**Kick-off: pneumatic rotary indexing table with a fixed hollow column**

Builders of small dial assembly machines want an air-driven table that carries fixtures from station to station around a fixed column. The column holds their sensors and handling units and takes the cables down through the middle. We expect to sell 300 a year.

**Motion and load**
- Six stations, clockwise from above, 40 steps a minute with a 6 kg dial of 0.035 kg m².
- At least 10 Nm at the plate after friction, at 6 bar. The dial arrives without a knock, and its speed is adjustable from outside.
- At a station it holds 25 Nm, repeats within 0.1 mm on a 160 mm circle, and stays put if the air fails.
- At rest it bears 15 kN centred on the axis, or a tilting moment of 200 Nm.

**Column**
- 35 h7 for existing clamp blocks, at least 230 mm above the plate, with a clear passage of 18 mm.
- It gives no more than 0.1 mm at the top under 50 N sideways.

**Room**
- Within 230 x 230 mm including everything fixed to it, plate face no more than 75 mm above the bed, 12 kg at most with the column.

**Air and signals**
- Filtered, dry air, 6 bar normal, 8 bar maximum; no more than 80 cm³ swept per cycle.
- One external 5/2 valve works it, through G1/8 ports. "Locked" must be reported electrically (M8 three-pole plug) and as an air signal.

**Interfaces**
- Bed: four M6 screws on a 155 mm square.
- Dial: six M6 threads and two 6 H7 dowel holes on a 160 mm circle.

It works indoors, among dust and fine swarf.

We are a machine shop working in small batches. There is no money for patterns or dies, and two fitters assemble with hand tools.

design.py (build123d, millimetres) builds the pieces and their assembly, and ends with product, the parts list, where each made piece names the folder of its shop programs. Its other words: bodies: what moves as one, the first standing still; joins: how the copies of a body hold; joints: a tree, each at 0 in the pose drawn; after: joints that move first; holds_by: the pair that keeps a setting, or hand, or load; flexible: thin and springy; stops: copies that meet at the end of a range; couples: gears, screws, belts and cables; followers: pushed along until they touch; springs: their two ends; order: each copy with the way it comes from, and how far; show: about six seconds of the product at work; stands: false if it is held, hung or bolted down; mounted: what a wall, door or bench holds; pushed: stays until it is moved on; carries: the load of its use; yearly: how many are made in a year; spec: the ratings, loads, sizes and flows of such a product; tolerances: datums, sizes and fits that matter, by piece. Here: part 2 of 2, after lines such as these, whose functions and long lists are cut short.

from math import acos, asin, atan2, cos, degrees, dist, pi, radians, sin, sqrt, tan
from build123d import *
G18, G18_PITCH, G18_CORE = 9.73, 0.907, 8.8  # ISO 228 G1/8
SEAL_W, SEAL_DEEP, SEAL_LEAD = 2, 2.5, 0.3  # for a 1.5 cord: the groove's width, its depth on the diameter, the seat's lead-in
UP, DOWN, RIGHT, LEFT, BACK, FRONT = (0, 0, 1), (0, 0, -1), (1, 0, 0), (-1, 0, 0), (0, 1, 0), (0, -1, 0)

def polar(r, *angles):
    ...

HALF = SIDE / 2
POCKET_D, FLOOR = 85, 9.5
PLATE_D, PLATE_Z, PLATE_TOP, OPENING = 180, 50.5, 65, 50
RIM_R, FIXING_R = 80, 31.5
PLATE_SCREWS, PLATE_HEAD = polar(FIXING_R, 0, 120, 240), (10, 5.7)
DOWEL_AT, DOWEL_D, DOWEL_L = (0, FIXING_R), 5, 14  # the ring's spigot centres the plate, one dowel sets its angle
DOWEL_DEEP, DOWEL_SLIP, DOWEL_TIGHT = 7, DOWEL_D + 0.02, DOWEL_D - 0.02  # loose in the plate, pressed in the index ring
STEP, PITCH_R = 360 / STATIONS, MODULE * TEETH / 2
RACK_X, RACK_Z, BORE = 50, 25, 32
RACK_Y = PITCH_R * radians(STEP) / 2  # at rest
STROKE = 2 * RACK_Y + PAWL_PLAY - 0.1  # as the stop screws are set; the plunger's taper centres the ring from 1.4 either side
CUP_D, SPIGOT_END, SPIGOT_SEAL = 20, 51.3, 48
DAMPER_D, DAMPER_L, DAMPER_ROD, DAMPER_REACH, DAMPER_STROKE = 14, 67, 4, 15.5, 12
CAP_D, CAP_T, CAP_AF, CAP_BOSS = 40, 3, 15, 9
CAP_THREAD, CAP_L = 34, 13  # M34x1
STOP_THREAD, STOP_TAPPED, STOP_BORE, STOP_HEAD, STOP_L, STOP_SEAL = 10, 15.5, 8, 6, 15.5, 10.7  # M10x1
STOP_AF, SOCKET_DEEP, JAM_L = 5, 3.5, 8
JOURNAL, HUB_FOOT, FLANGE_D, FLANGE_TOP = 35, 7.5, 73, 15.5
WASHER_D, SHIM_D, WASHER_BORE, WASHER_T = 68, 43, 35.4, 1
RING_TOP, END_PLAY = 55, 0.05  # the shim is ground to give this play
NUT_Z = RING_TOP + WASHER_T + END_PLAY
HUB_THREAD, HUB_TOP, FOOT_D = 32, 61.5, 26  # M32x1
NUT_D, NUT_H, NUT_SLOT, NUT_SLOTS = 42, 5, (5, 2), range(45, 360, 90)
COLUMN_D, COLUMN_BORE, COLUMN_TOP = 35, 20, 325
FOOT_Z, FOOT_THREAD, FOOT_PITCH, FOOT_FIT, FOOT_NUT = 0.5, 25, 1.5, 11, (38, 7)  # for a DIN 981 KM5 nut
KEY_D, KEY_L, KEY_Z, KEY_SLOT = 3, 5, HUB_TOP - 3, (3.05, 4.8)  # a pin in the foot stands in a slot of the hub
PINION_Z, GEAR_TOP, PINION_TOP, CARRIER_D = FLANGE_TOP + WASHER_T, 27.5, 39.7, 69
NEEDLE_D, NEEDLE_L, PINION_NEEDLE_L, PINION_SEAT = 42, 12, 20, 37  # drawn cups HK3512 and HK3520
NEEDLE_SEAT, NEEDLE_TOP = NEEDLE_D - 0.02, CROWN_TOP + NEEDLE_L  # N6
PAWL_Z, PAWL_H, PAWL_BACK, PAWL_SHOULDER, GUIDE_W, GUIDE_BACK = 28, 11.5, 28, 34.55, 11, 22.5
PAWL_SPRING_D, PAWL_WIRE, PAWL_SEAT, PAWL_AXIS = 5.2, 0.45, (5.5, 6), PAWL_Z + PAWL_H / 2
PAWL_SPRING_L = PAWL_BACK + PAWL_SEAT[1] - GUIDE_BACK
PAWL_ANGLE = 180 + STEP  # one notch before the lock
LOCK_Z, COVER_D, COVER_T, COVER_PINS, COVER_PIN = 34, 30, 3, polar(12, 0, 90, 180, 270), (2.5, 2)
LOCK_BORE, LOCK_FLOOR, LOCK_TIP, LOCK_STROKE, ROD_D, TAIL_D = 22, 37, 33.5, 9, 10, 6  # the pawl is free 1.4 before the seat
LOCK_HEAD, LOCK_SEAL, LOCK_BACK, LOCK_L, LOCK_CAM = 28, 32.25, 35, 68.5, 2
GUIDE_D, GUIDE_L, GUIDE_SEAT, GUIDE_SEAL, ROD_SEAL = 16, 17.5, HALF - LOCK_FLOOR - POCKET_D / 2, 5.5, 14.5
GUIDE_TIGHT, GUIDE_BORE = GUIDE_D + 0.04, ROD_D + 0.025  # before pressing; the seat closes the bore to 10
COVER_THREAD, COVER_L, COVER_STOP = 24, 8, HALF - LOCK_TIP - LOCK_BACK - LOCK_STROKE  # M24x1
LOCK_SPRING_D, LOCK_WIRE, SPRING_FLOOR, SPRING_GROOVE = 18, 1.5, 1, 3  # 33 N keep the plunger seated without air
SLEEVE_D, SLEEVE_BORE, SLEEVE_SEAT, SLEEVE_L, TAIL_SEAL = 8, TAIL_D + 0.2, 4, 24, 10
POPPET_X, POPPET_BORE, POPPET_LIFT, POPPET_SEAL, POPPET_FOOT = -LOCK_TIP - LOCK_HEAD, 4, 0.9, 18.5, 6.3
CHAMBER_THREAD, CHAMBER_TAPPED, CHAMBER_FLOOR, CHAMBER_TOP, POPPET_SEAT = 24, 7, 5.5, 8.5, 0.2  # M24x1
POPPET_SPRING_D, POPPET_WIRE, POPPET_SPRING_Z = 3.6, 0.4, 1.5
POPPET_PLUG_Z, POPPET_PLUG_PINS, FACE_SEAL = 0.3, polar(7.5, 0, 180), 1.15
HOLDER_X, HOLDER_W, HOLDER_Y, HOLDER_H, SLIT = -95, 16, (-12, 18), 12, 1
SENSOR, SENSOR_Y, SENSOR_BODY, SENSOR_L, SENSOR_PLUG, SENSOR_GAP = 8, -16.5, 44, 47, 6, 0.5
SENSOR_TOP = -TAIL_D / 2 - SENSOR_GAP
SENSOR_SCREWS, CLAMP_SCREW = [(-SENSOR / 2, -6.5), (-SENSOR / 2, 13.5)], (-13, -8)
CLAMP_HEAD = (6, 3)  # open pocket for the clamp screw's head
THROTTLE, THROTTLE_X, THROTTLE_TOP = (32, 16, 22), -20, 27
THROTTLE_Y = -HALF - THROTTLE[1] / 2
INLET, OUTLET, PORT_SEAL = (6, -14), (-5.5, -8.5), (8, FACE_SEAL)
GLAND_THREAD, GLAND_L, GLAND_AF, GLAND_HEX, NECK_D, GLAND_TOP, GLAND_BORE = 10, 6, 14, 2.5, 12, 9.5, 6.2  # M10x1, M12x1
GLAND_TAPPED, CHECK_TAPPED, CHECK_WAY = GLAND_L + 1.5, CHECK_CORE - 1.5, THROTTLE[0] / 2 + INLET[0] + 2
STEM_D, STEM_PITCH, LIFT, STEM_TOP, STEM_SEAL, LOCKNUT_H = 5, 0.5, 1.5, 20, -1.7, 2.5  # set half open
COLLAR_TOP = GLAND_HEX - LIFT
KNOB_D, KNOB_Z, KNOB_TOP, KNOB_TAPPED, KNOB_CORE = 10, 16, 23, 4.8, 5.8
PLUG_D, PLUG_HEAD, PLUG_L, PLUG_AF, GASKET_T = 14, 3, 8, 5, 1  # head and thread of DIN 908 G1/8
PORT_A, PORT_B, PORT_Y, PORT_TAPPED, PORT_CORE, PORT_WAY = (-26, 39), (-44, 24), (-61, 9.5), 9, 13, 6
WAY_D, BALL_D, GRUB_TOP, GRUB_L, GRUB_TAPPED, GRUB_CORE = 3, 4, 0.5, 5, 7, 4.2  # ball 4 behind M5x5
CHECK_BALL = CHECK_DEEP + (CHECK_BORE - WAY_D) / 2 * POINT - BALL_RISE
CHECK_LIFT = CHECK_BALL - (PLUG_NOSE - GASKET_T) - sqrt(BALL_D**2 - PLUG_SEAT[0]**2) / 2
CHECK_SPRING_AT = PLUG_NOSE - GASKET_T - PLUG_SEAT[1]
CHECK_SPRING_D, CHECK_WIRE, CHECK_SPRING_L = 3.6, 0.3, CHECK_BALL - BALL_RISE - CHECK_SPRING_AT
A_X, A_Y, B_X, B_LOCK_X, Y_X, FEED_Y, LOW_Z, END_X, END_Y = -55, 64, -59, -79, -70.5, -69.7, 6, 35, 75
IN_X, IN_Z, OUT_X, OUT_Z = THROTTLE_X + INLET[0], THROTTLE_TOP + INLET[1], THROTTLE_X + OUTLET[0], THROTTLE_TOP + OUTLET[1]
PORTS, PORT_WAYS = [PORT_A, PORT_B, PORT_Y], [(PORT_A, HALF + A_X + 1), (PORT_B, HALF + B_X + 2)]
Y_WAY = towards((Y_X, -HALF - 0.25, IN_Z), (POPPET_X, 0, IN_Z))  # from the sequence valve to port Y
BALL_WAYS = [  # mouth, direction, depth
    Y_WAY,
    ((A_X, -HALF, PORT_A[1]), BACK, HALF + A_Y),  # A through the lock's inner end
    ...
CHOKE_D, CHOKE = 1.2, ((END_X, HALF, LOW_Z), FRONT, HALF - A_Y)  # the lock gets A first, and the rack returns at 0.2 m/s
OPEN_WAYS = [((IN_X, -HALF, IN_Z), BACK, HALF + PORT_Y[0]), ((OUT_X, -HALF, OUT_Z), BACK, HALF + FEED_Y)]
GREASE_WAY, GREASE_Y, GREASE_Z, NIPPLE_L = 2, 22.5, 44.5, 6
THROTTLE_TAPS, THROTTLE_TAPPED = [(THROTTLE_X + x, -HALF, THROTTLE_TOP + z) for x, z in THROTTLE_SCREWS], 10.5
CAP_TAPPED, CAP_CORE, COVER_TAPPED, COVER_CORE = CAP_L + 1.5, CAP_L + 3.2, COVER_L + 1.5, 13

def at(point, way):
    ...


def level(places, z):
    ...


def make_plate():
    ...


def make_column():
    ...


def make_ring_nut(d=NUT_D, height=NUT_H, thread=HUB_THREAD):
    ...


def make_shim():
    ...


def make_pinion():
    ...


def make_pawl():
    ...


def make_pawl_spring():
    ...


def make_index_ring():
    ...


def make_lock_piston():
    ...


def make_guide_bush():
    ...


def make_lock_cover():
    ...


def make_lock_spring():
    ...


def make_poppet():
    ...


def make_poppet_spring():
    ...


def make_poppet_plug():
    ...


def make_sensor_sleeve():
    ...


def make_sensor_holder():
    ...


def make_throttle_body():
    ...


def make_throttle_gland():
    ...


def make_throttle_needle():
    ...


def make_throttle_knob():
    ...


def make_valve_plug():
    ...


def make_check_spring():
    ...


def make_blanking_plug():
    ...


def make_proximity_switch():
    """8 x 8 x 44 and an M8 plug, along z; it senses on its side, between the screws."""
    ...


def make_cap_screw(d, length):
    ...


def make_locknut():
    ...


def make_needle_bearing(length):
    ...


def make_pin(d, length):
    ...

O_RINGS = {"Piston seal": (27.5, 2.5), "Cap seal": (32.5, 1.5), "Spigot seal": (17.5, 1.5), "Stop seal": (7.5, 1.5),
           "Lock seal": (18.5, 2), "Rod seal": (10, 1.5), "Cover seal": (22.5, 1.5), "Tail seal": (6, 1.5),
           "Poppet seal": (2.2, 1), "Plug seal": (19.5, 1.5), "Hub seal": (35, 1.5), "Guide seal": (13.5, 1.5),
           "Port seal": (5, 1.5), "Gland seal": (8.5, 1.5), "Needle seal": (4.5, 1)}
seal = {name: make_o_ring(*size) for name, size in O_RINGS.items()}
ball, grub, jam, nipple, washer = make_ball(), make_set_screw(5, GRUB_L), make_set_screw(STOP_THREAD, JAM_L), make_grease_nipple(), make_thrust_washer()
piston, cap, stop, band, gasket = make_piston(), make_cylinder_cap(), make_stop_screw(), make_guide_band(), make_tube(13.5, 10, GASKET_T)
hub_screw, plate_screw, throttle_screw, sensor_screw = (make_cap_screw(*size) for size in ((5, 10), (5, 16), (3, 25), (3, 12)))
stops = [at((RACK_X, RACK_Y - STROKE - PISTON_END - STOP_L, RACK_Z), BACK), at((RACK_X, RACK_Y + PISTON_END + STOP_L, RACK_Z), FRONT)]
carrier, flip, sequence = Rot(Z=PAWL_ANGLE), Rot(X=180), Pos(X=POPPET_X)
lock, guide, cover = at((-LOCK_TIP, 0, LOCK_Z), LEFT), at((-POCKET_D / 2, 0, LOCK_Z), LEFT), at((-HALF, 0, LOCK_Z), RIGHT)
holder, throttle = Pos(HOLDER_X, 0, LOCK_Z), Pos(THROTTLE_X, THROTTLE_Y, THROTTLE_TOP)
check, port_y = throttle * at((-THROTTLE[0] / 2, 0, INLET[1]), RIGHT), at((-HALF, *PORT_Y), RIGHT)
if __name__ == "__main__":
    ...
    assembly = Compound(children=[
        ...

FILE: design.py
        *[place * Pos(Z=-JAM_L) * flip * jam for place in stops],  # Jam screw
        *[Pos(Z=z) * washer for z in (FLANGE_TOP, PINION_TOP)],  # Thrust washer
        carrier * make_pinion(),  # Pinion-1
        Pos(Z=PINION_SEAT) * make_needle_bearing(PINION_NEEDLE_L),  # Pinion bearing-1
        carrier * make_pawl(),  # Pawl-1
        carrier * at((GUIDE_BACK, 0, PAWL_AXIS), RIGHT) * make_pawl_spring(),  # Pawl spring-1
        Location() * make_index_ring(),  # Index ring-1
        Pos(Z=NEEDLE_TOP) * make_needle_bearing(NEEDLE_L),  # Needle bearing-1
        Pos(Z=(NEEDLE_TOP + RING_TOP) / 2) * seal["Hub seal"],  # Hub seal-1
        Pos(*DOWEL_AT, PLATE_Z + DOWEL_DEEP - DOWEL_L) * make_pin(DOWEL_D, DOWEL_L),  # Dowel-1
        Pos(Z=NUT_Z - WASHER_T) * make_shim(),  # Shim-1
        Pos(Z=NUT_Z) * make_ring_nut(),  # Ring nut-1
        Location() * make_plate(),  # Plate-1
        *[Pos(place) * plate_screw for place in level(PLATE_SCREWS, PLATE_TOP - PLATE_HEAD[1])],  # Plate screw
        guide * make_guide_bush(),  # Guide bush-1
        guide * Pos(Z=GUIDE_SEAL) * seal["Guide seal"],  # Guide seal-1
        guide * Pos(Z=ROD_SEAL) * seal["Rod seal"],  # Rod seal-1
        lock * make_lock_piston(),  # Lock piston-1
        lock * Pos(Z=LOCK_SEAL) * seal["Lock seal"],  # Lock seal-1
        cover * make_lock_cover(),  # Lock cover-1
        cover * Pos(Z=SEAL_W / 2) * seal["Cover seal"],  # Cover seal-1
        cover * Pos(Z=TAIL_SEAL) * seal["Tail seal"],  # Tail seal-1
        cover * Pos(Z=SPRING_FLOOR) * make_lock_spring(),  # Lock spring-1
        sequence * make_poppet(),  # Poppet-1
        sequence * Pos(Z=POPPET_SEAL) * seal["Poppet seal"],  # Poppet seal-1
        sequence * Pos(Z=POPPET_SPRING_Z) * make_poppet_spring(),  # Poppet spring-1
        sequence * make_poppet_plug(),  # Poppet plug-1
        sequence * Pos(Z=CHAMBER_TOP - FACE_SEAL / 2) * seal["Plug seal"],  # Plug seal-1
        at((SLEEVE_SEAT - HALF, 0, LOCK_Z), LEFT) * make_sensor_sleeve(),  # Sensor sleeve-1
        holder * make_sensor_holder(),  # Sensor holder-1
        holder * at((-SENSOR / 2, SENSOR_Y, SENSOR_TOP - SENSOR / 2), BACK) * make_proximity_switch(),  # Proximity switch-1
        *[holder * at(place, DOWN) * sensor_screw for place in level(SENSOR_SCREWS, SENSOR_TOP - SENSOR)],  # Sensor screw
        holder * at((*CLAMP_SCREW, CLAMP_HEAD[1] - HOLDER_H / 2), DOWN) * make_cap_screw(3, 8),  # Clamp screw-1
        throttle * make_throttle_body(),  # Throttle body-1
        *[at(mouth, way) * Pos(Z=-PORT_SEAL[1] / 2) * seal["Port seal"] for mouth, way, _ in OPEN_WAYS],  # Port seal
        *[at(place, FRONT) * Pos(Z=THROTTLE[1]) * throttle_screw for place in THROTTLE_TAPS],  # Throttle screw
        throttle * make_throttle_gland(),  # Throttle gland-1
        throttle * Pos(Z=-SEAL_W / 2) * seal["Gland seal"],  # Gland seal-1
        throttle * make_throttle_needle(),  # Throttle needle-1
        throttle * Pos(Z=STEM_SEAL) * seal["Needle seal"],  # Needle seal-1
        throttle * Pos(Z=GLAND_TOP) * make_locknut(),  # Locknut-1
        throttle * make_throttle_knob(),  # Throttle knob-1
        check * Pos(Z=CHECK_BALL) * ball,  # Check ball-1
        check * Pos(Z=CHECK_SPRING_AT) * make_check_spring(),  # Check spring-1
        check * Pos(Z=-GASKET_T) * make_valve_plug(),  # Valve plug-1
        port_y * Pos(Z=-GASKET_T) * make_blanking_plug(),  # Blanking plug-1
        *[place * Pos(Z=-GASKET_T) * gasket for place in (check, port_y)],  # Sealing ring
        Location() * make_column(),  # Column-1
        at((0, COLUMN_BORE / 2, KEY_Z), BACK) * make_pin(KEY_D, KEY_L),  # Column pin-1
        Pos(Z=HUB_FOOT) * flip * make_ring_nut(*FOOT_NUT, FOOT_THREAD),  # Column nut-1
    ])

ALLOY, NITRIDING, CASE = "aluminium 7075-T6", "nitriding steel 31CrMoV9", "case-hardening steel 16MnCr5"
FREE, BRONZE, BRASS, BLACK = "free-cutting steel 11SMnPb30", "phosphor bronze", "brass C360", "blackened steel"
MADE = {
    "Housing": (ALLOY, "#cfcabb anodised"), "Plate": ("steel C45", BLACK), "Column": ("steel C45", BLACK),
    "Hub": (CASE, "steel"), "Ring nut": (FREE, BLACK),
    "Thrust ring": (BRONZE, "bronze"), "Thrust washer": (BRONZE, "bronze"), "Shim": (BRONZE, "bronze"),
    "Pinion": (NITRIDING, "steel"), "Index ring": (NITRIDING, "#4a4a4e steel"), "Pawl": ("tool steel O1", "steel"),
    "Rack": ("alloy steel 42CrMo4", "steel"),
    "Piston": ("alloy steel 42CrMo4", "steel"), "Cylinder cap": (FREE, BLACK), "Stop screw": ("alloy steel 42CrMo4", BLACK),
    "Lock piston": (CASE, "steel"), "Guide bush": ("bronze CuSn12", "bronze"), "Lock cover": (FREE, BLACK),
    "Sensor sleeve": ("alloy steel 42CrMo4", BLACK), "Sensor holder": (ALLOY, "black anodised"),
    "Throttle body": (ALLOY, "#b5ab9c anodised"), "Throttle gland": (ALLOY, "aluminium"), "Throttle needle": (BRASS, "brass"),
    "Throttle knob": (ALLOY, "aluminium"), "Valve plug": (BRASS, "brass"),
    "Pawl spring": ("spring steel", "steel"), "Check spring": ("stainless steel 304", "stainless steel"),
    "Lock spring": ("spring steel", "steel"), "Poppet spring": ("stainless steel 304", "stainless steel"),
    "Poppet": ("stainless steel 420", "stainless steel"), "Poppet plug": (BRASS, "brass"),
}
STANDARD = {
    "Sealing ball": "BALL 4", "Check ball": "BALL 4", "Set screw": "ISO4026 M5x5",
    "Hub screw": "ISO4762 M5x10", "Plate screw": "ISO4762 M5x16", "Dowel": "ISO2338 5x14", "Column pin": "ISO2338 3x5", "Locknut": "ISO4035 M5x0.5",
    "Sensor screw": "ISO4762 M3x12", "Clamp screw": "ISO4762 M3x8", "Throttle screw": "ISO4762 M3x25",
}


def thread(d, pitch, start, end, male=True):
    """Start and end are points, or heights on the piece's own axis."""
    start, end = (p if isinstance(p, tuple) else (0, 0, p) for p in (start, end))
    return {"male": male, "d": d, "pitch": pitch, "from": start, "to": end}


THREADS = {
    "Housing": [*[thread(CAP_THREAD, 1, (RACK_X, s * (HALF - CAP_T - SEAL_W), RACK_Z), (RACK_X, s * (HALF - CAP_TAPPED), RACK_Z), False) for s in (1, -1)],
                thread(COVER_THREAD, 1, (SEAL_W - HALF, 0, LOCK_Z), (COVER_TAPPED - HALF, 0, LOCK_Z), False),
                *[thread(G18, G18_PITCH, (-HALF, *port), (PORT_TAPPED - HALF, *port), False) for port in PORTS],
                thread(CHAMBER_THREAD, 1, (POPPET_X, 0, 0), (POPPET_X, 0, CHAMBER_TAPPED), False)],
    "Hub": [thread(HUB_THREAD, 1, NUT_Z, HUB_TOP)], "Ring nut": [thread(HUB_THREAD, 1, 0, NUT_H, False)],
    "Column": [thread(FOOT_THREAD, FOOT_PITCH, FOOT_Z, FOOT_FIT)], "Poppet plug": [thread(CHAMBER_THREAD, 1, POPPET_PLUG_Z, CHAMBER_TAPPED - 0.5)],
    "Cylinder cap": [thread(CAP_THREAD, 1, CAP_T + SEAL_W, CAP_L), thread(STOP_THREAD, 1, -CAP_BOSS, STOP_TAPPED - CAP_BOSS, False)],
    "Stop screw": [thread(STOP_THREAD, 1, 0, STOP_HEAD)], "Lock cover": [thread(COVER_THREAD, 1, SEAL_W, COVER_L)],
    "Throttle body": [thread(GLAND_THREAD, 1, -SEAL_W, -GLAND_TAPPED, False),
                      thread(G18, G18_PITCH, (-THROTTLE[0] / 2, 0, INLET[1]), (CHECK_TAPPED - THROTTLE[0] / 2, 0, INLET[1]), False)],
    "Throttle gland": [thread(GLAND_THREAD, 1, -GLAND_L, -SEAL_W), thread(STEM_D, STEM_PITCH, GLAND_HEX, GLAND_TOP, False)],
    "Throttle needle": [thread(STEM_D, STEM_PITCH, COLLAR_TOP, STEM_TOP)],
    "Throttle knob": [thread(STEM_D, STEM_PITCH, KNOB_Z, KNOB_Z + KNOB_TAPPED, False)], "Valve plug": [thread(G18, G18_PITCH, 0, PLUG_L)],
}


def copies(name, count):
    return [f"{name}-{n + 1}" for n in range(count)]


def put(way, travel, *names):
    return {"put": list(names), "from": way, "travel": travel}


def group(name, first, *more):
    return {"group": name, "steps": [{"put": [first]}, *more]}


def plugs(way):
    numbers = [n + 1 for n, (_, along, _) in enumerate(BALL_WAYS) if along == way]
    return [put([-v for v in way], 15, *[f"{name}-{n}" for n in numbers]) for name in ("Sealing ball", "Set screw")]


def cap_steps(n, outward, inward):
    return [group(f"cap {n}", f"Cylinder cap-{n}", put(inward, 15, f"Cap seal-{n}", f"Stop seal-{n}")), put(outward, 30, f"@cap {n}"),
            put(outward, 30, f"Stop screw-{n}"), put(outward, 12, f"Jam screw-{n}")]


def on_pawl(r):
    return (*polar(r, PAWL_ANGLE)[0], PAWL_AXIS)


def in_check(depth):
    return (THROTTLE_X - THROTTLE[0] / 2 + depth, THROTTLE_Y, IN_Z)


def stop_joints(n, outward):
    """A stop is set with its jam screw out and the rack away from it; it goes a turn further in, or right out."""
    screw = {"type": "screw", "on": "frame", "at": (RACK_X, outward[1] * HALF, RACK_Z), "axis": outward, "pitch": 1, "comes_out": True}
    jam, stop, out = f"jam {n}", f"stop {n}", 360 * STOP_TAPPED
    rack_away = {"lock": LOCK_STROKE, "rack": STROKE} if outward == BACK else {}
    return [{**screw, "name": jam, "moves": jam, "range": [0, out]},  # it is free after 8 turns
            {**screw, "name": stop, "moves": stop, "range": [-360, out], "after": {**rack_away, jam: out}, "holds_by": [f"Jam screw-{n}", f"Stop screw-{n}"]}]


ENDS = [(1, FRONT), (2, BACK)]
THREAD_LOCKED = [("Ring nut-1", "Hub-1"), ("Column nut-1", "Column-1"), ("Throttle knob-1", "Throttle needle-1"),
                 *[(plug, "Housing-1") for plug in [*copies("Cylinder cap", 2), *copies("Set screw", len(BALL_WAYS))]],
                 *[(screw, "Hub-1") for screw in copies("Hub screw", 6)], *[(screw, "Index ring-1") for screw in copies("Plate screw", 3)]]
PAWL_WAY = (*polar(1, PAWL_ANGLE)[0], 0)
NEEDLE_AT, NEEDLE_TURN = (THROTTLE_X, THROTTLE_Y, THROTTLE_TOP), 360 * LIFT / STEM_PITCH
CYCLE = [{"move": {"lock": LOCK_STROKE}, "seconds": 0.25}, {"move": {"rack": STROKE}, "seconds": 1},
         {"move": {"lock": 0}, "seconds": 0.25}, {"move": {"rack": 0}, "seconds": 0.75}]

product = {
    "name": "Pneumatic rotary indexing table with column",
    "yearly": 300,
    "pieces": {
        **{name: {"folder": name.lower().replace(" ", "_"), "material": material, "finish": finish, "threads": THREADS.get(name, [])}
           for name, (material, finish) in MADE.items()},
        **{name: {"bought": size, "finish": "zinc steel" if size.startswith("ISO4") else "steel"} for name, size in STANDARD.items()},
        **{name: {"bought": f"ORING {bore}x{cord}", "material": "rubber NBR"} for name, (bore, cord) in O_RINGS.items()},
        "Jam screw": {"bought": "set screw DIN 913 M10x1 x 8", "material": "steel", "finish": BLACK, "threads": [thread(STOP_THREAD, 1, 0, -JAM_L)]},
        "Column nut": {"bought": "slotted locknut DIN 981 KM5, M25x1.5", "material": "steel", "finish": "steel",
                       "threads": [thread(FOOT_THREAD, FOOT_PITCH, 0, FOOT_NUT[1], False)]},
        "Grease nipple": {"bought": "flush funnel grease nipple M5 x 6", "material": "steel", "finish": "zinc steel", "threads": [thread(5, 0.8, 0, NIPPLE_L)]},
        "Felt wiper": {"bought": "oiled felt ring 114 x 120 x 3", "material": "felt", "finish": "grey felt"},
        **{name: {"bought": "hydraulic shock absorber cartridge 14 x 67, stroke 12, self-compensating, 30 J, 50 kJ/h, for pressure chambers to 10 bar",
                  "material": "steel", "finish": "steel"} for name in ("Damper", "Damper rod")},
        "Guide band": {"bought": "split piston guide ring 32 x 29 x 4", "material": "PTFE", "finish": "brown plastic", "flexible": True},
        "Pinion bearing": {"bought": "drawn cup needle bearing HK3520, 35 x 42 x 20", "material": "steel", "finish": "steel", "grams": 44},
        "Needle bearing": {"bought": "drawn cup needle bearing HK3512, 35 x 42 x 12", "material": "steel", "finish": "steel", "grams": 27},
        "Sealing ring": {"bought": "sealing ring DIN 7603 A 10 x 13.5 x 1", "material": "aluminium", "finish": "aluminium"},
        "Blanking plug": {"bought": "screw plug DIN 908 G1/8", "material": "steel", "finish": "zinc steel", "threads": [thread(G18, G18_PITCH, 0, PLUG_L)]},
        "Proximity switch": {"bought": "inductive proximity switch 8 x 8 x 44, side-sensing, flush, 1.5 mm, PNP NO, 10-30 V 200 mA, M8 plug", "material": "brass", "finish": "nickel", "grams": 14},
    },
    "bodies": {
        "frame": ["Housing-1"],
        "rack": ["Rack-1", *copies("Piston", 2), *copies("Piston seal", 2), *copies("Guide band", 2), *copies("Spigot seal", 2), "Damper-1"],
        "damper": ["Damper rod-1"],
        "pinion": ["Pinion-1", "Pinion bearing-1", "Pawl spring-1", "Thrust washer-2"],  # both washers and the shim float
        "pawl": ["Pawl-1"],
        "plate": ["Plate-1", "Index ring-1", "Needle bearing-1", "Hub seal-1", "Dowel-1", *copies("Plate screw", 3)],
        "lock": ["Lock piston-1", "Lock seal-1"],
        "poppet": ["Poppet-1", "Poppet seal-1"],
        "needle": ["Throttle needle-1", "Needle seal-1", "Throttle knob-1"],
        "locknut": ["Locknut-1"],
        "ball": ["Check ball-1"],
        **{f"stop {n}": [f"Stop screw-{n}"] for n, _ in ENDS},
        **{f"jam {n}": [f"Jam screw-{n}"] for n, _ in ENDS},
    },
    "joins": [["Thrust ring-1", "Housing-1", "glue"], ["Guide bush-1", "Housing-1", "press"], ["Pinion bearing-1", "Pinion-1", "press"],
              ["Needle bearing-1", "Index ring-1", "press"], ["Dowel-1", "Index ring-1", "press"], ["Column pin-1", "Column-1", "press"],
              ["Sensor sleeve-1", "Lock cover-1", "glue"], ["Sensor holder-1", "Sensor sleeve-1", "clamp"],  # bonded window down once the cover is tight
              *[[f"Piston-{n}", f"Spigot seal-{n}", "press"] for n, _ in ENDS],
              *[[*pair, "glue"] for pair in THREAD_LOCKED]],  # screwed tight with medium threadlocker, which hand tools undo
    "joints": [
        {"name": "lock", "type": "slide", "on": "frame", "moves": "lock", "at": (-POCKET_D / 2, 0, LOCK_Z), "axis": LEFT, "range": [0, LOCK_STROKE], "holds_by": "load"},
        {"name": "rack", "type": "slide", "on": "frame", "moves": "rack", "at": (RACK_X, RACK_Y, RACK_Z), "axis": FRONT, "range": [0, STROKE],
         "holds_by": "load", "after": {"lock": LOCK_STROKE}},
        {"name": "poppet", "type": "slide", "on": "frame", "moves": "poppet", "at": (POPPET_X, 0, POPPET_SEAL), "axis": UP, "range": [CHAMBER_FLOOR - POPPET_FOOT, POPPET_LIFT]},
        {"name": "damper", "type": "slide", "on": "rack", "moves": "damper", "at": (RACK_X, RACK_Y - SPIGOT_END, RACK_Z), "axis": FRONT, "range": [-DAMPER_STROKE, 0]},
        {"name": "pinion", "type": "hinge", "on": "frame", "moves": "pinion", "at": (0, 0, GEAR_TOP), "axis": DOWN},
        {"name": "plate", "type": "hinge", "on": "frame", "moves": "plate", "at": (0, 0, PLATE_Z), "axis": DOWN},
        {"name": "pawl", "type": "slide", "on": "pinion", "moves": "pawl", "at": on_pawl(PAWL_BACK), "axis": PAWL_WAY, "range": [GUIDE_BACK - PAWL_BACK, 0]},
        {"name": "throttle", "type": "screw", "on": "frame", "moves": "needle", "at": NEEDLE_AT, "axis": UP, "pitch": STEM_PITCH,
         "range": [-NEEDLE_TURN, NEEDLE_TURN], "after": {"locknut": NEEDLE_TURN}, "holds_by": ["Locknut-1", "Throttle gland-1"]},
        {"name": "locknut", "type": "screw", "on": "needle", "moves": "locknut", "at": NEEDLE_AT, "axis": UP, "pitch": STEM_PITCH,
         "range": [0, 360 * (KNOB_Z - GLAND_TOP - LOCKNUT_H) / STEM_PITCH]},
        {"name": "check", "type": "slide", "on": "frame", "moves": "ball", "at": in_check(CHECK_BALL), "axis": LEFT, "range": [0, CHECK_LIFT]},
        *[joint for n, way in ENDS for joint in stop_joints(n, way)],
    ],
    "stops": [{"joint": "rack", "at": 0, "between": ["Piston-2", "Stop screw-2"]},
              {"joint": "rack", "at": STROKE, "between": ["Piston-1", "Stop screw-1"]},
              {"joint": "lock", "at": 0, "between": ["Lock piston-1", "Index ring-1"]},
              {"joint": "lock", "at": LOCK_STROKE, "between": ["Lock piston-1", "Lock cover-1"]},
              {"joint": "poppet", "at": POPPET_LIFT, "between": ["Poppet-1", "Housing-1"]},
              {"joint": "poppet", "at": CHAMBER_FLOOR - POPPET_FOOT, "between": ["Poppet-1", "Poppet plug-1"]},
              {"joint": "throttle", "at": -NEEDLE_TURN, "between": ["Throttle needle-1", "Throttle body-1"]},
              {"joint": "throttle", "at": NEEDLE_TURN, "between": ["Throttle needle-1", "Throttle gland-1"]},
              {"joint": "check", "at": 0, "between": ["Check ball-1", "Throttle body-1"]},
              {"joint": "check", "at": CHECK_LIFT, "between": ["Check ball-1", "Valve plug-1"]}],
    "couples": [{"follows": "pinion", "drive": "rack", "ratio": degrees(1 / PITCH_R), "between": ["Pinion-1", "Rack-1"]}],
    "followers": [{"joint": "pawl", "between": ["Pawl-1", "Index ring-1", "Lock piston-1"], "toward": 1},
                  {"joint": "poppet", "between": ["Poppet-1", "Lock piston-1"], "toward": 1},
                  {"joint": "damper", "between": ["Damper rod-1", "Stop screw-1"], "toward": 1},
                  {"joint": "plate", "between": ["Index ring-1", "Pawl-1"], "pushed": True}],  # the plunger also centres and holds the ring
    "springs": [{"copy": "Pawl spring-1", "from": ["pinion", on_pawl(GUIDE_BACK)], "to": ["pawl", on_pawl(GUIDE_BACK + PAWL_SPRING_L)]},
                {"copy": "Lock spring-1", "from": ["frame", (SPRING_FLOOR - HALF, 0, LOCK_Z)], "to": ["lock", (-LOCK_TIP - LOCK_BACK, 0, LOCK_Z)]},
                {"copy": "Poppet spring-1", "from": ["frame", (POPPET_X, 0, POPPET_SPRING_Z)], "to": ["poppet", (POPPET_X, 0, POPPET_FOOT)]},
                {"copy": "Check spring-1", "from": ["frame", in_check(CHECK_SPRING_AT)], "to": ["ball", in_check(CHECK_SPRING_AT + CHECK_SPRING_L)]}],
    "order": [
        {"put": ["Housing-1"]}, *[step for way in (DOWN, BACK, RIGHT, FRONT, Y_WAY[1]) for step in plugs(way)],
        put(LEFT, 10, "Grease nipple-1"), put(BACK, 10, "Grease nipple-2"),
        group("guide", "Guide bush-1", put(LEFT, 8, "Rod seal-1"), put(RIGHT, 8, "Guide seal-1")), put(LEFT, 55, "@guide"),
        put(UP, 10, "Thrust ring-1", "Felt wiper-1"), put(UP, 50, "Hub-1"), put(DOWN, 20, *copies("Hub screw", 6)), put(UP, 50, "Thrust washer-1"),
        *[group(f"piston {n}", f"Piston-{n}", put(way, 15, f"Piston seal-{n}"), put(way, 10, f"Guide band-{n}")) for n, way in ENDS],
        group("rack", "Rack-1", *[put(way, 8, f"Spigot seal-{n}") for n, way in ENDS], put(FRONT, 75, "Damper-1", "Damper rod-1")),
        put(BACK, 150, "@rack"), put(BACK, 40, "@piston 2"), put(FRONT, 90, "@piston 1"),
        group("pinion", "Pinion-1", put(DOWN, 25, "Pinion bearing-1"), put(PAWL_WAY, 20, "Pawl spring-1"), put(PAWL_WAY, 20, "Pawl-1")),
        put(UP, 50, "@pinion"), put(UP, 25, "Thrust washer-2"),
        group("ring", "Index ring-1", put(DOWN, 30, "Needle bearing-1"), put(UP, 15, "Dowel-1")),
        put(UP, 35, "@ring"),  # the pawl is swung to the lock's bore and held in through it with a rod
        put(UP, 10, "Hub seal-1"), put(UP, 10, "Shim-1"), put(UP, 10, "Ring nut-1"),
        group("lock", "Lock piston-1", put(LEFT, 35, "Lock seal-1")), put(LEFT, 60, "@lock"),
        put(LEFT, 40, "Lock spring-1"), group("cover", "Lock cover-1", put(RIGHT, 15, "Cover seal-1", "Tail seal-1")),
        put(LEFT, 30, "@cover"), put(LEFT, 20, "Sensor sleeve-1"),
        group("poppet", "Poppet-1", put(UP, 8, "Poppet seal-1")), put(DOWN, 30, "@poppet"), put(DOWN, 10, "Poppet spring-1"),
        group("plug", "Poppet plug-1", put(UP, 5, "Plug seal-1")), put(DOWN, 12, "@plug"),
        *cap_steps(1, FRONT, BACK), *cap_steps(2, BACK, FRONT),
        put(UP, 15, "Plate-1"), put(UP, 25, *copies("Plate screw", 3)),
        group("needle", "Throttle needle-1", put(DOWN, 15, "Needle seal-1")),
        group("gland", "Throttle gland-1", put(DOWN, 10, "Gland seal-1"), put(DOWN, 30, "@needle"), put(UP, 15, "Locknut-1"), put(UP, 8, "Throttle knob-1")),
        group("throttle", "Throttle body-1", put(UP, 15, "@gland"), put(LEFT, 20, "Check ball-1"), put(LEFT, 15, "Check spring-1"),
              put(LEFT, 5, "Sealing ring-1"), put(LEFT, 12, "Valve plug-1"), put(BACK, 5, *copies("Port seal", 2))),
        put(FRONT, 10, "@throttle"), put(FRONT, 30, *copies("Throttle screw", 2)),
        group("holder", "Sensor holder-1", put(DOWN, 12, "Clamp screw-1")), put(LEFT, 20, "@holder"),
        put(DOWN, 10, "Proximity switch-1"), put(DOWN, 14, *copies("Sensor screw", 2)), put(LEFT, 5, "Sealing ring-2"), put(LEFT, 12, "Blanking plug-1"),
        group("column", "Column-1", put(BACK, 10, "Column pin-1")), put(UP, 70, "@column"), put(DOWN, 12, "Column nut-1"),
    ],
    "tolerances": {"Guide bush": {"features": [{"at": (GUIDE_TIGHT / 2, 0, GUIDE_SEAL + s * SEAL_W), "size": "h6"} for s in (1, -1)]},
                   "Housing": {"features": [{"at": (-POCKET_D / 2 - GUIDE_SEAL, 0, LOCK_Z), "size": "H6"}]}},
    "show": CYCLE * 3,
    "carries": [{"on": ["Plate-1"], "newtons": 250}],
    "spec": {
        "size": [None, None, COLUMN_TOP],
        "grams": 10000,
        "mates": [["Housing-1", "G1/8 port", (-HALF, *port), LEFT] for port in PORTS],
        # The output is the plate, which the pawl couples to the pinion
        "work": [{"drive": "rack", "by": "fluid", "out": "pinion", "travel": STEP, "newtons": 12000, "rated": round(0.6 * pi * BORE**2 / 4)}],
        "loads": [{"in": "Housing-1", "bar": 8}, {"joint": "plate", "newton_metres": 27.5},
                  {"on": "Plate-1", "newtons": 20000, "way": DOWN, "at": (0, 0, PLATE_TOP)},
                  {"on": "Plate-1", "newtons": 600, "way": RIGHT, "at": (-PLATE_D / 2, 0, PLATE_TOP)},
                  {"on": "Plate-1", "newtons": 230000 / RIM_R, "way": DOWN, "at": (RIM_R, 0, PLATE_TOP)}],  # 230 Nm of tilt
        "flows": [{"of": "air", "bar": 6, "bore": CHOKE_D, "in": (5 - HALF, *PORT_A), "out": (RACK_X, END_Y + 1, RACK_Z + 13)},
                  {"of": "air", "bar": 6, "bore": WAY_D, "in": (5 - HALF, *PORT_B), "out": (B_LOCK_X, 0, LOCK_Z + 10)},
                  {"of": "air", "bar": 6, "in": (5 - HALF, *PORT_B), "out": (PORT_CORE - 2 - HALF, *PORT_Y),
                   "open": {"lock": 0, "poppet": 0}, "shut": {"lock": LOCK_STROKE, "poppet": POPPET_LIFT}},
                  {"of": "air", "bar": 6, "in": (RACK_X, -END_Y, RACK_Z + 13), "out": (5 - HALF, *PORT_B),
                   "open": {"throttle": NEEDLE_TURN}, "shut": {"throttle": -NEEDLE_TURN}},
                  {"of": "air", "bar": 6, "in": (5 - HALF, *PORT_B), "out": (RACK_X, -END_Y, RACK_Z + 13),
                   "open": {"throttle": -NEEDLE_TURN, "check": CHECK_LIFT}, "shut": {"throttle": -NEEDLE_TURN, "check": 0}}],
    },
    "stands": False,
    "mounted": ["Housing-1"],
}
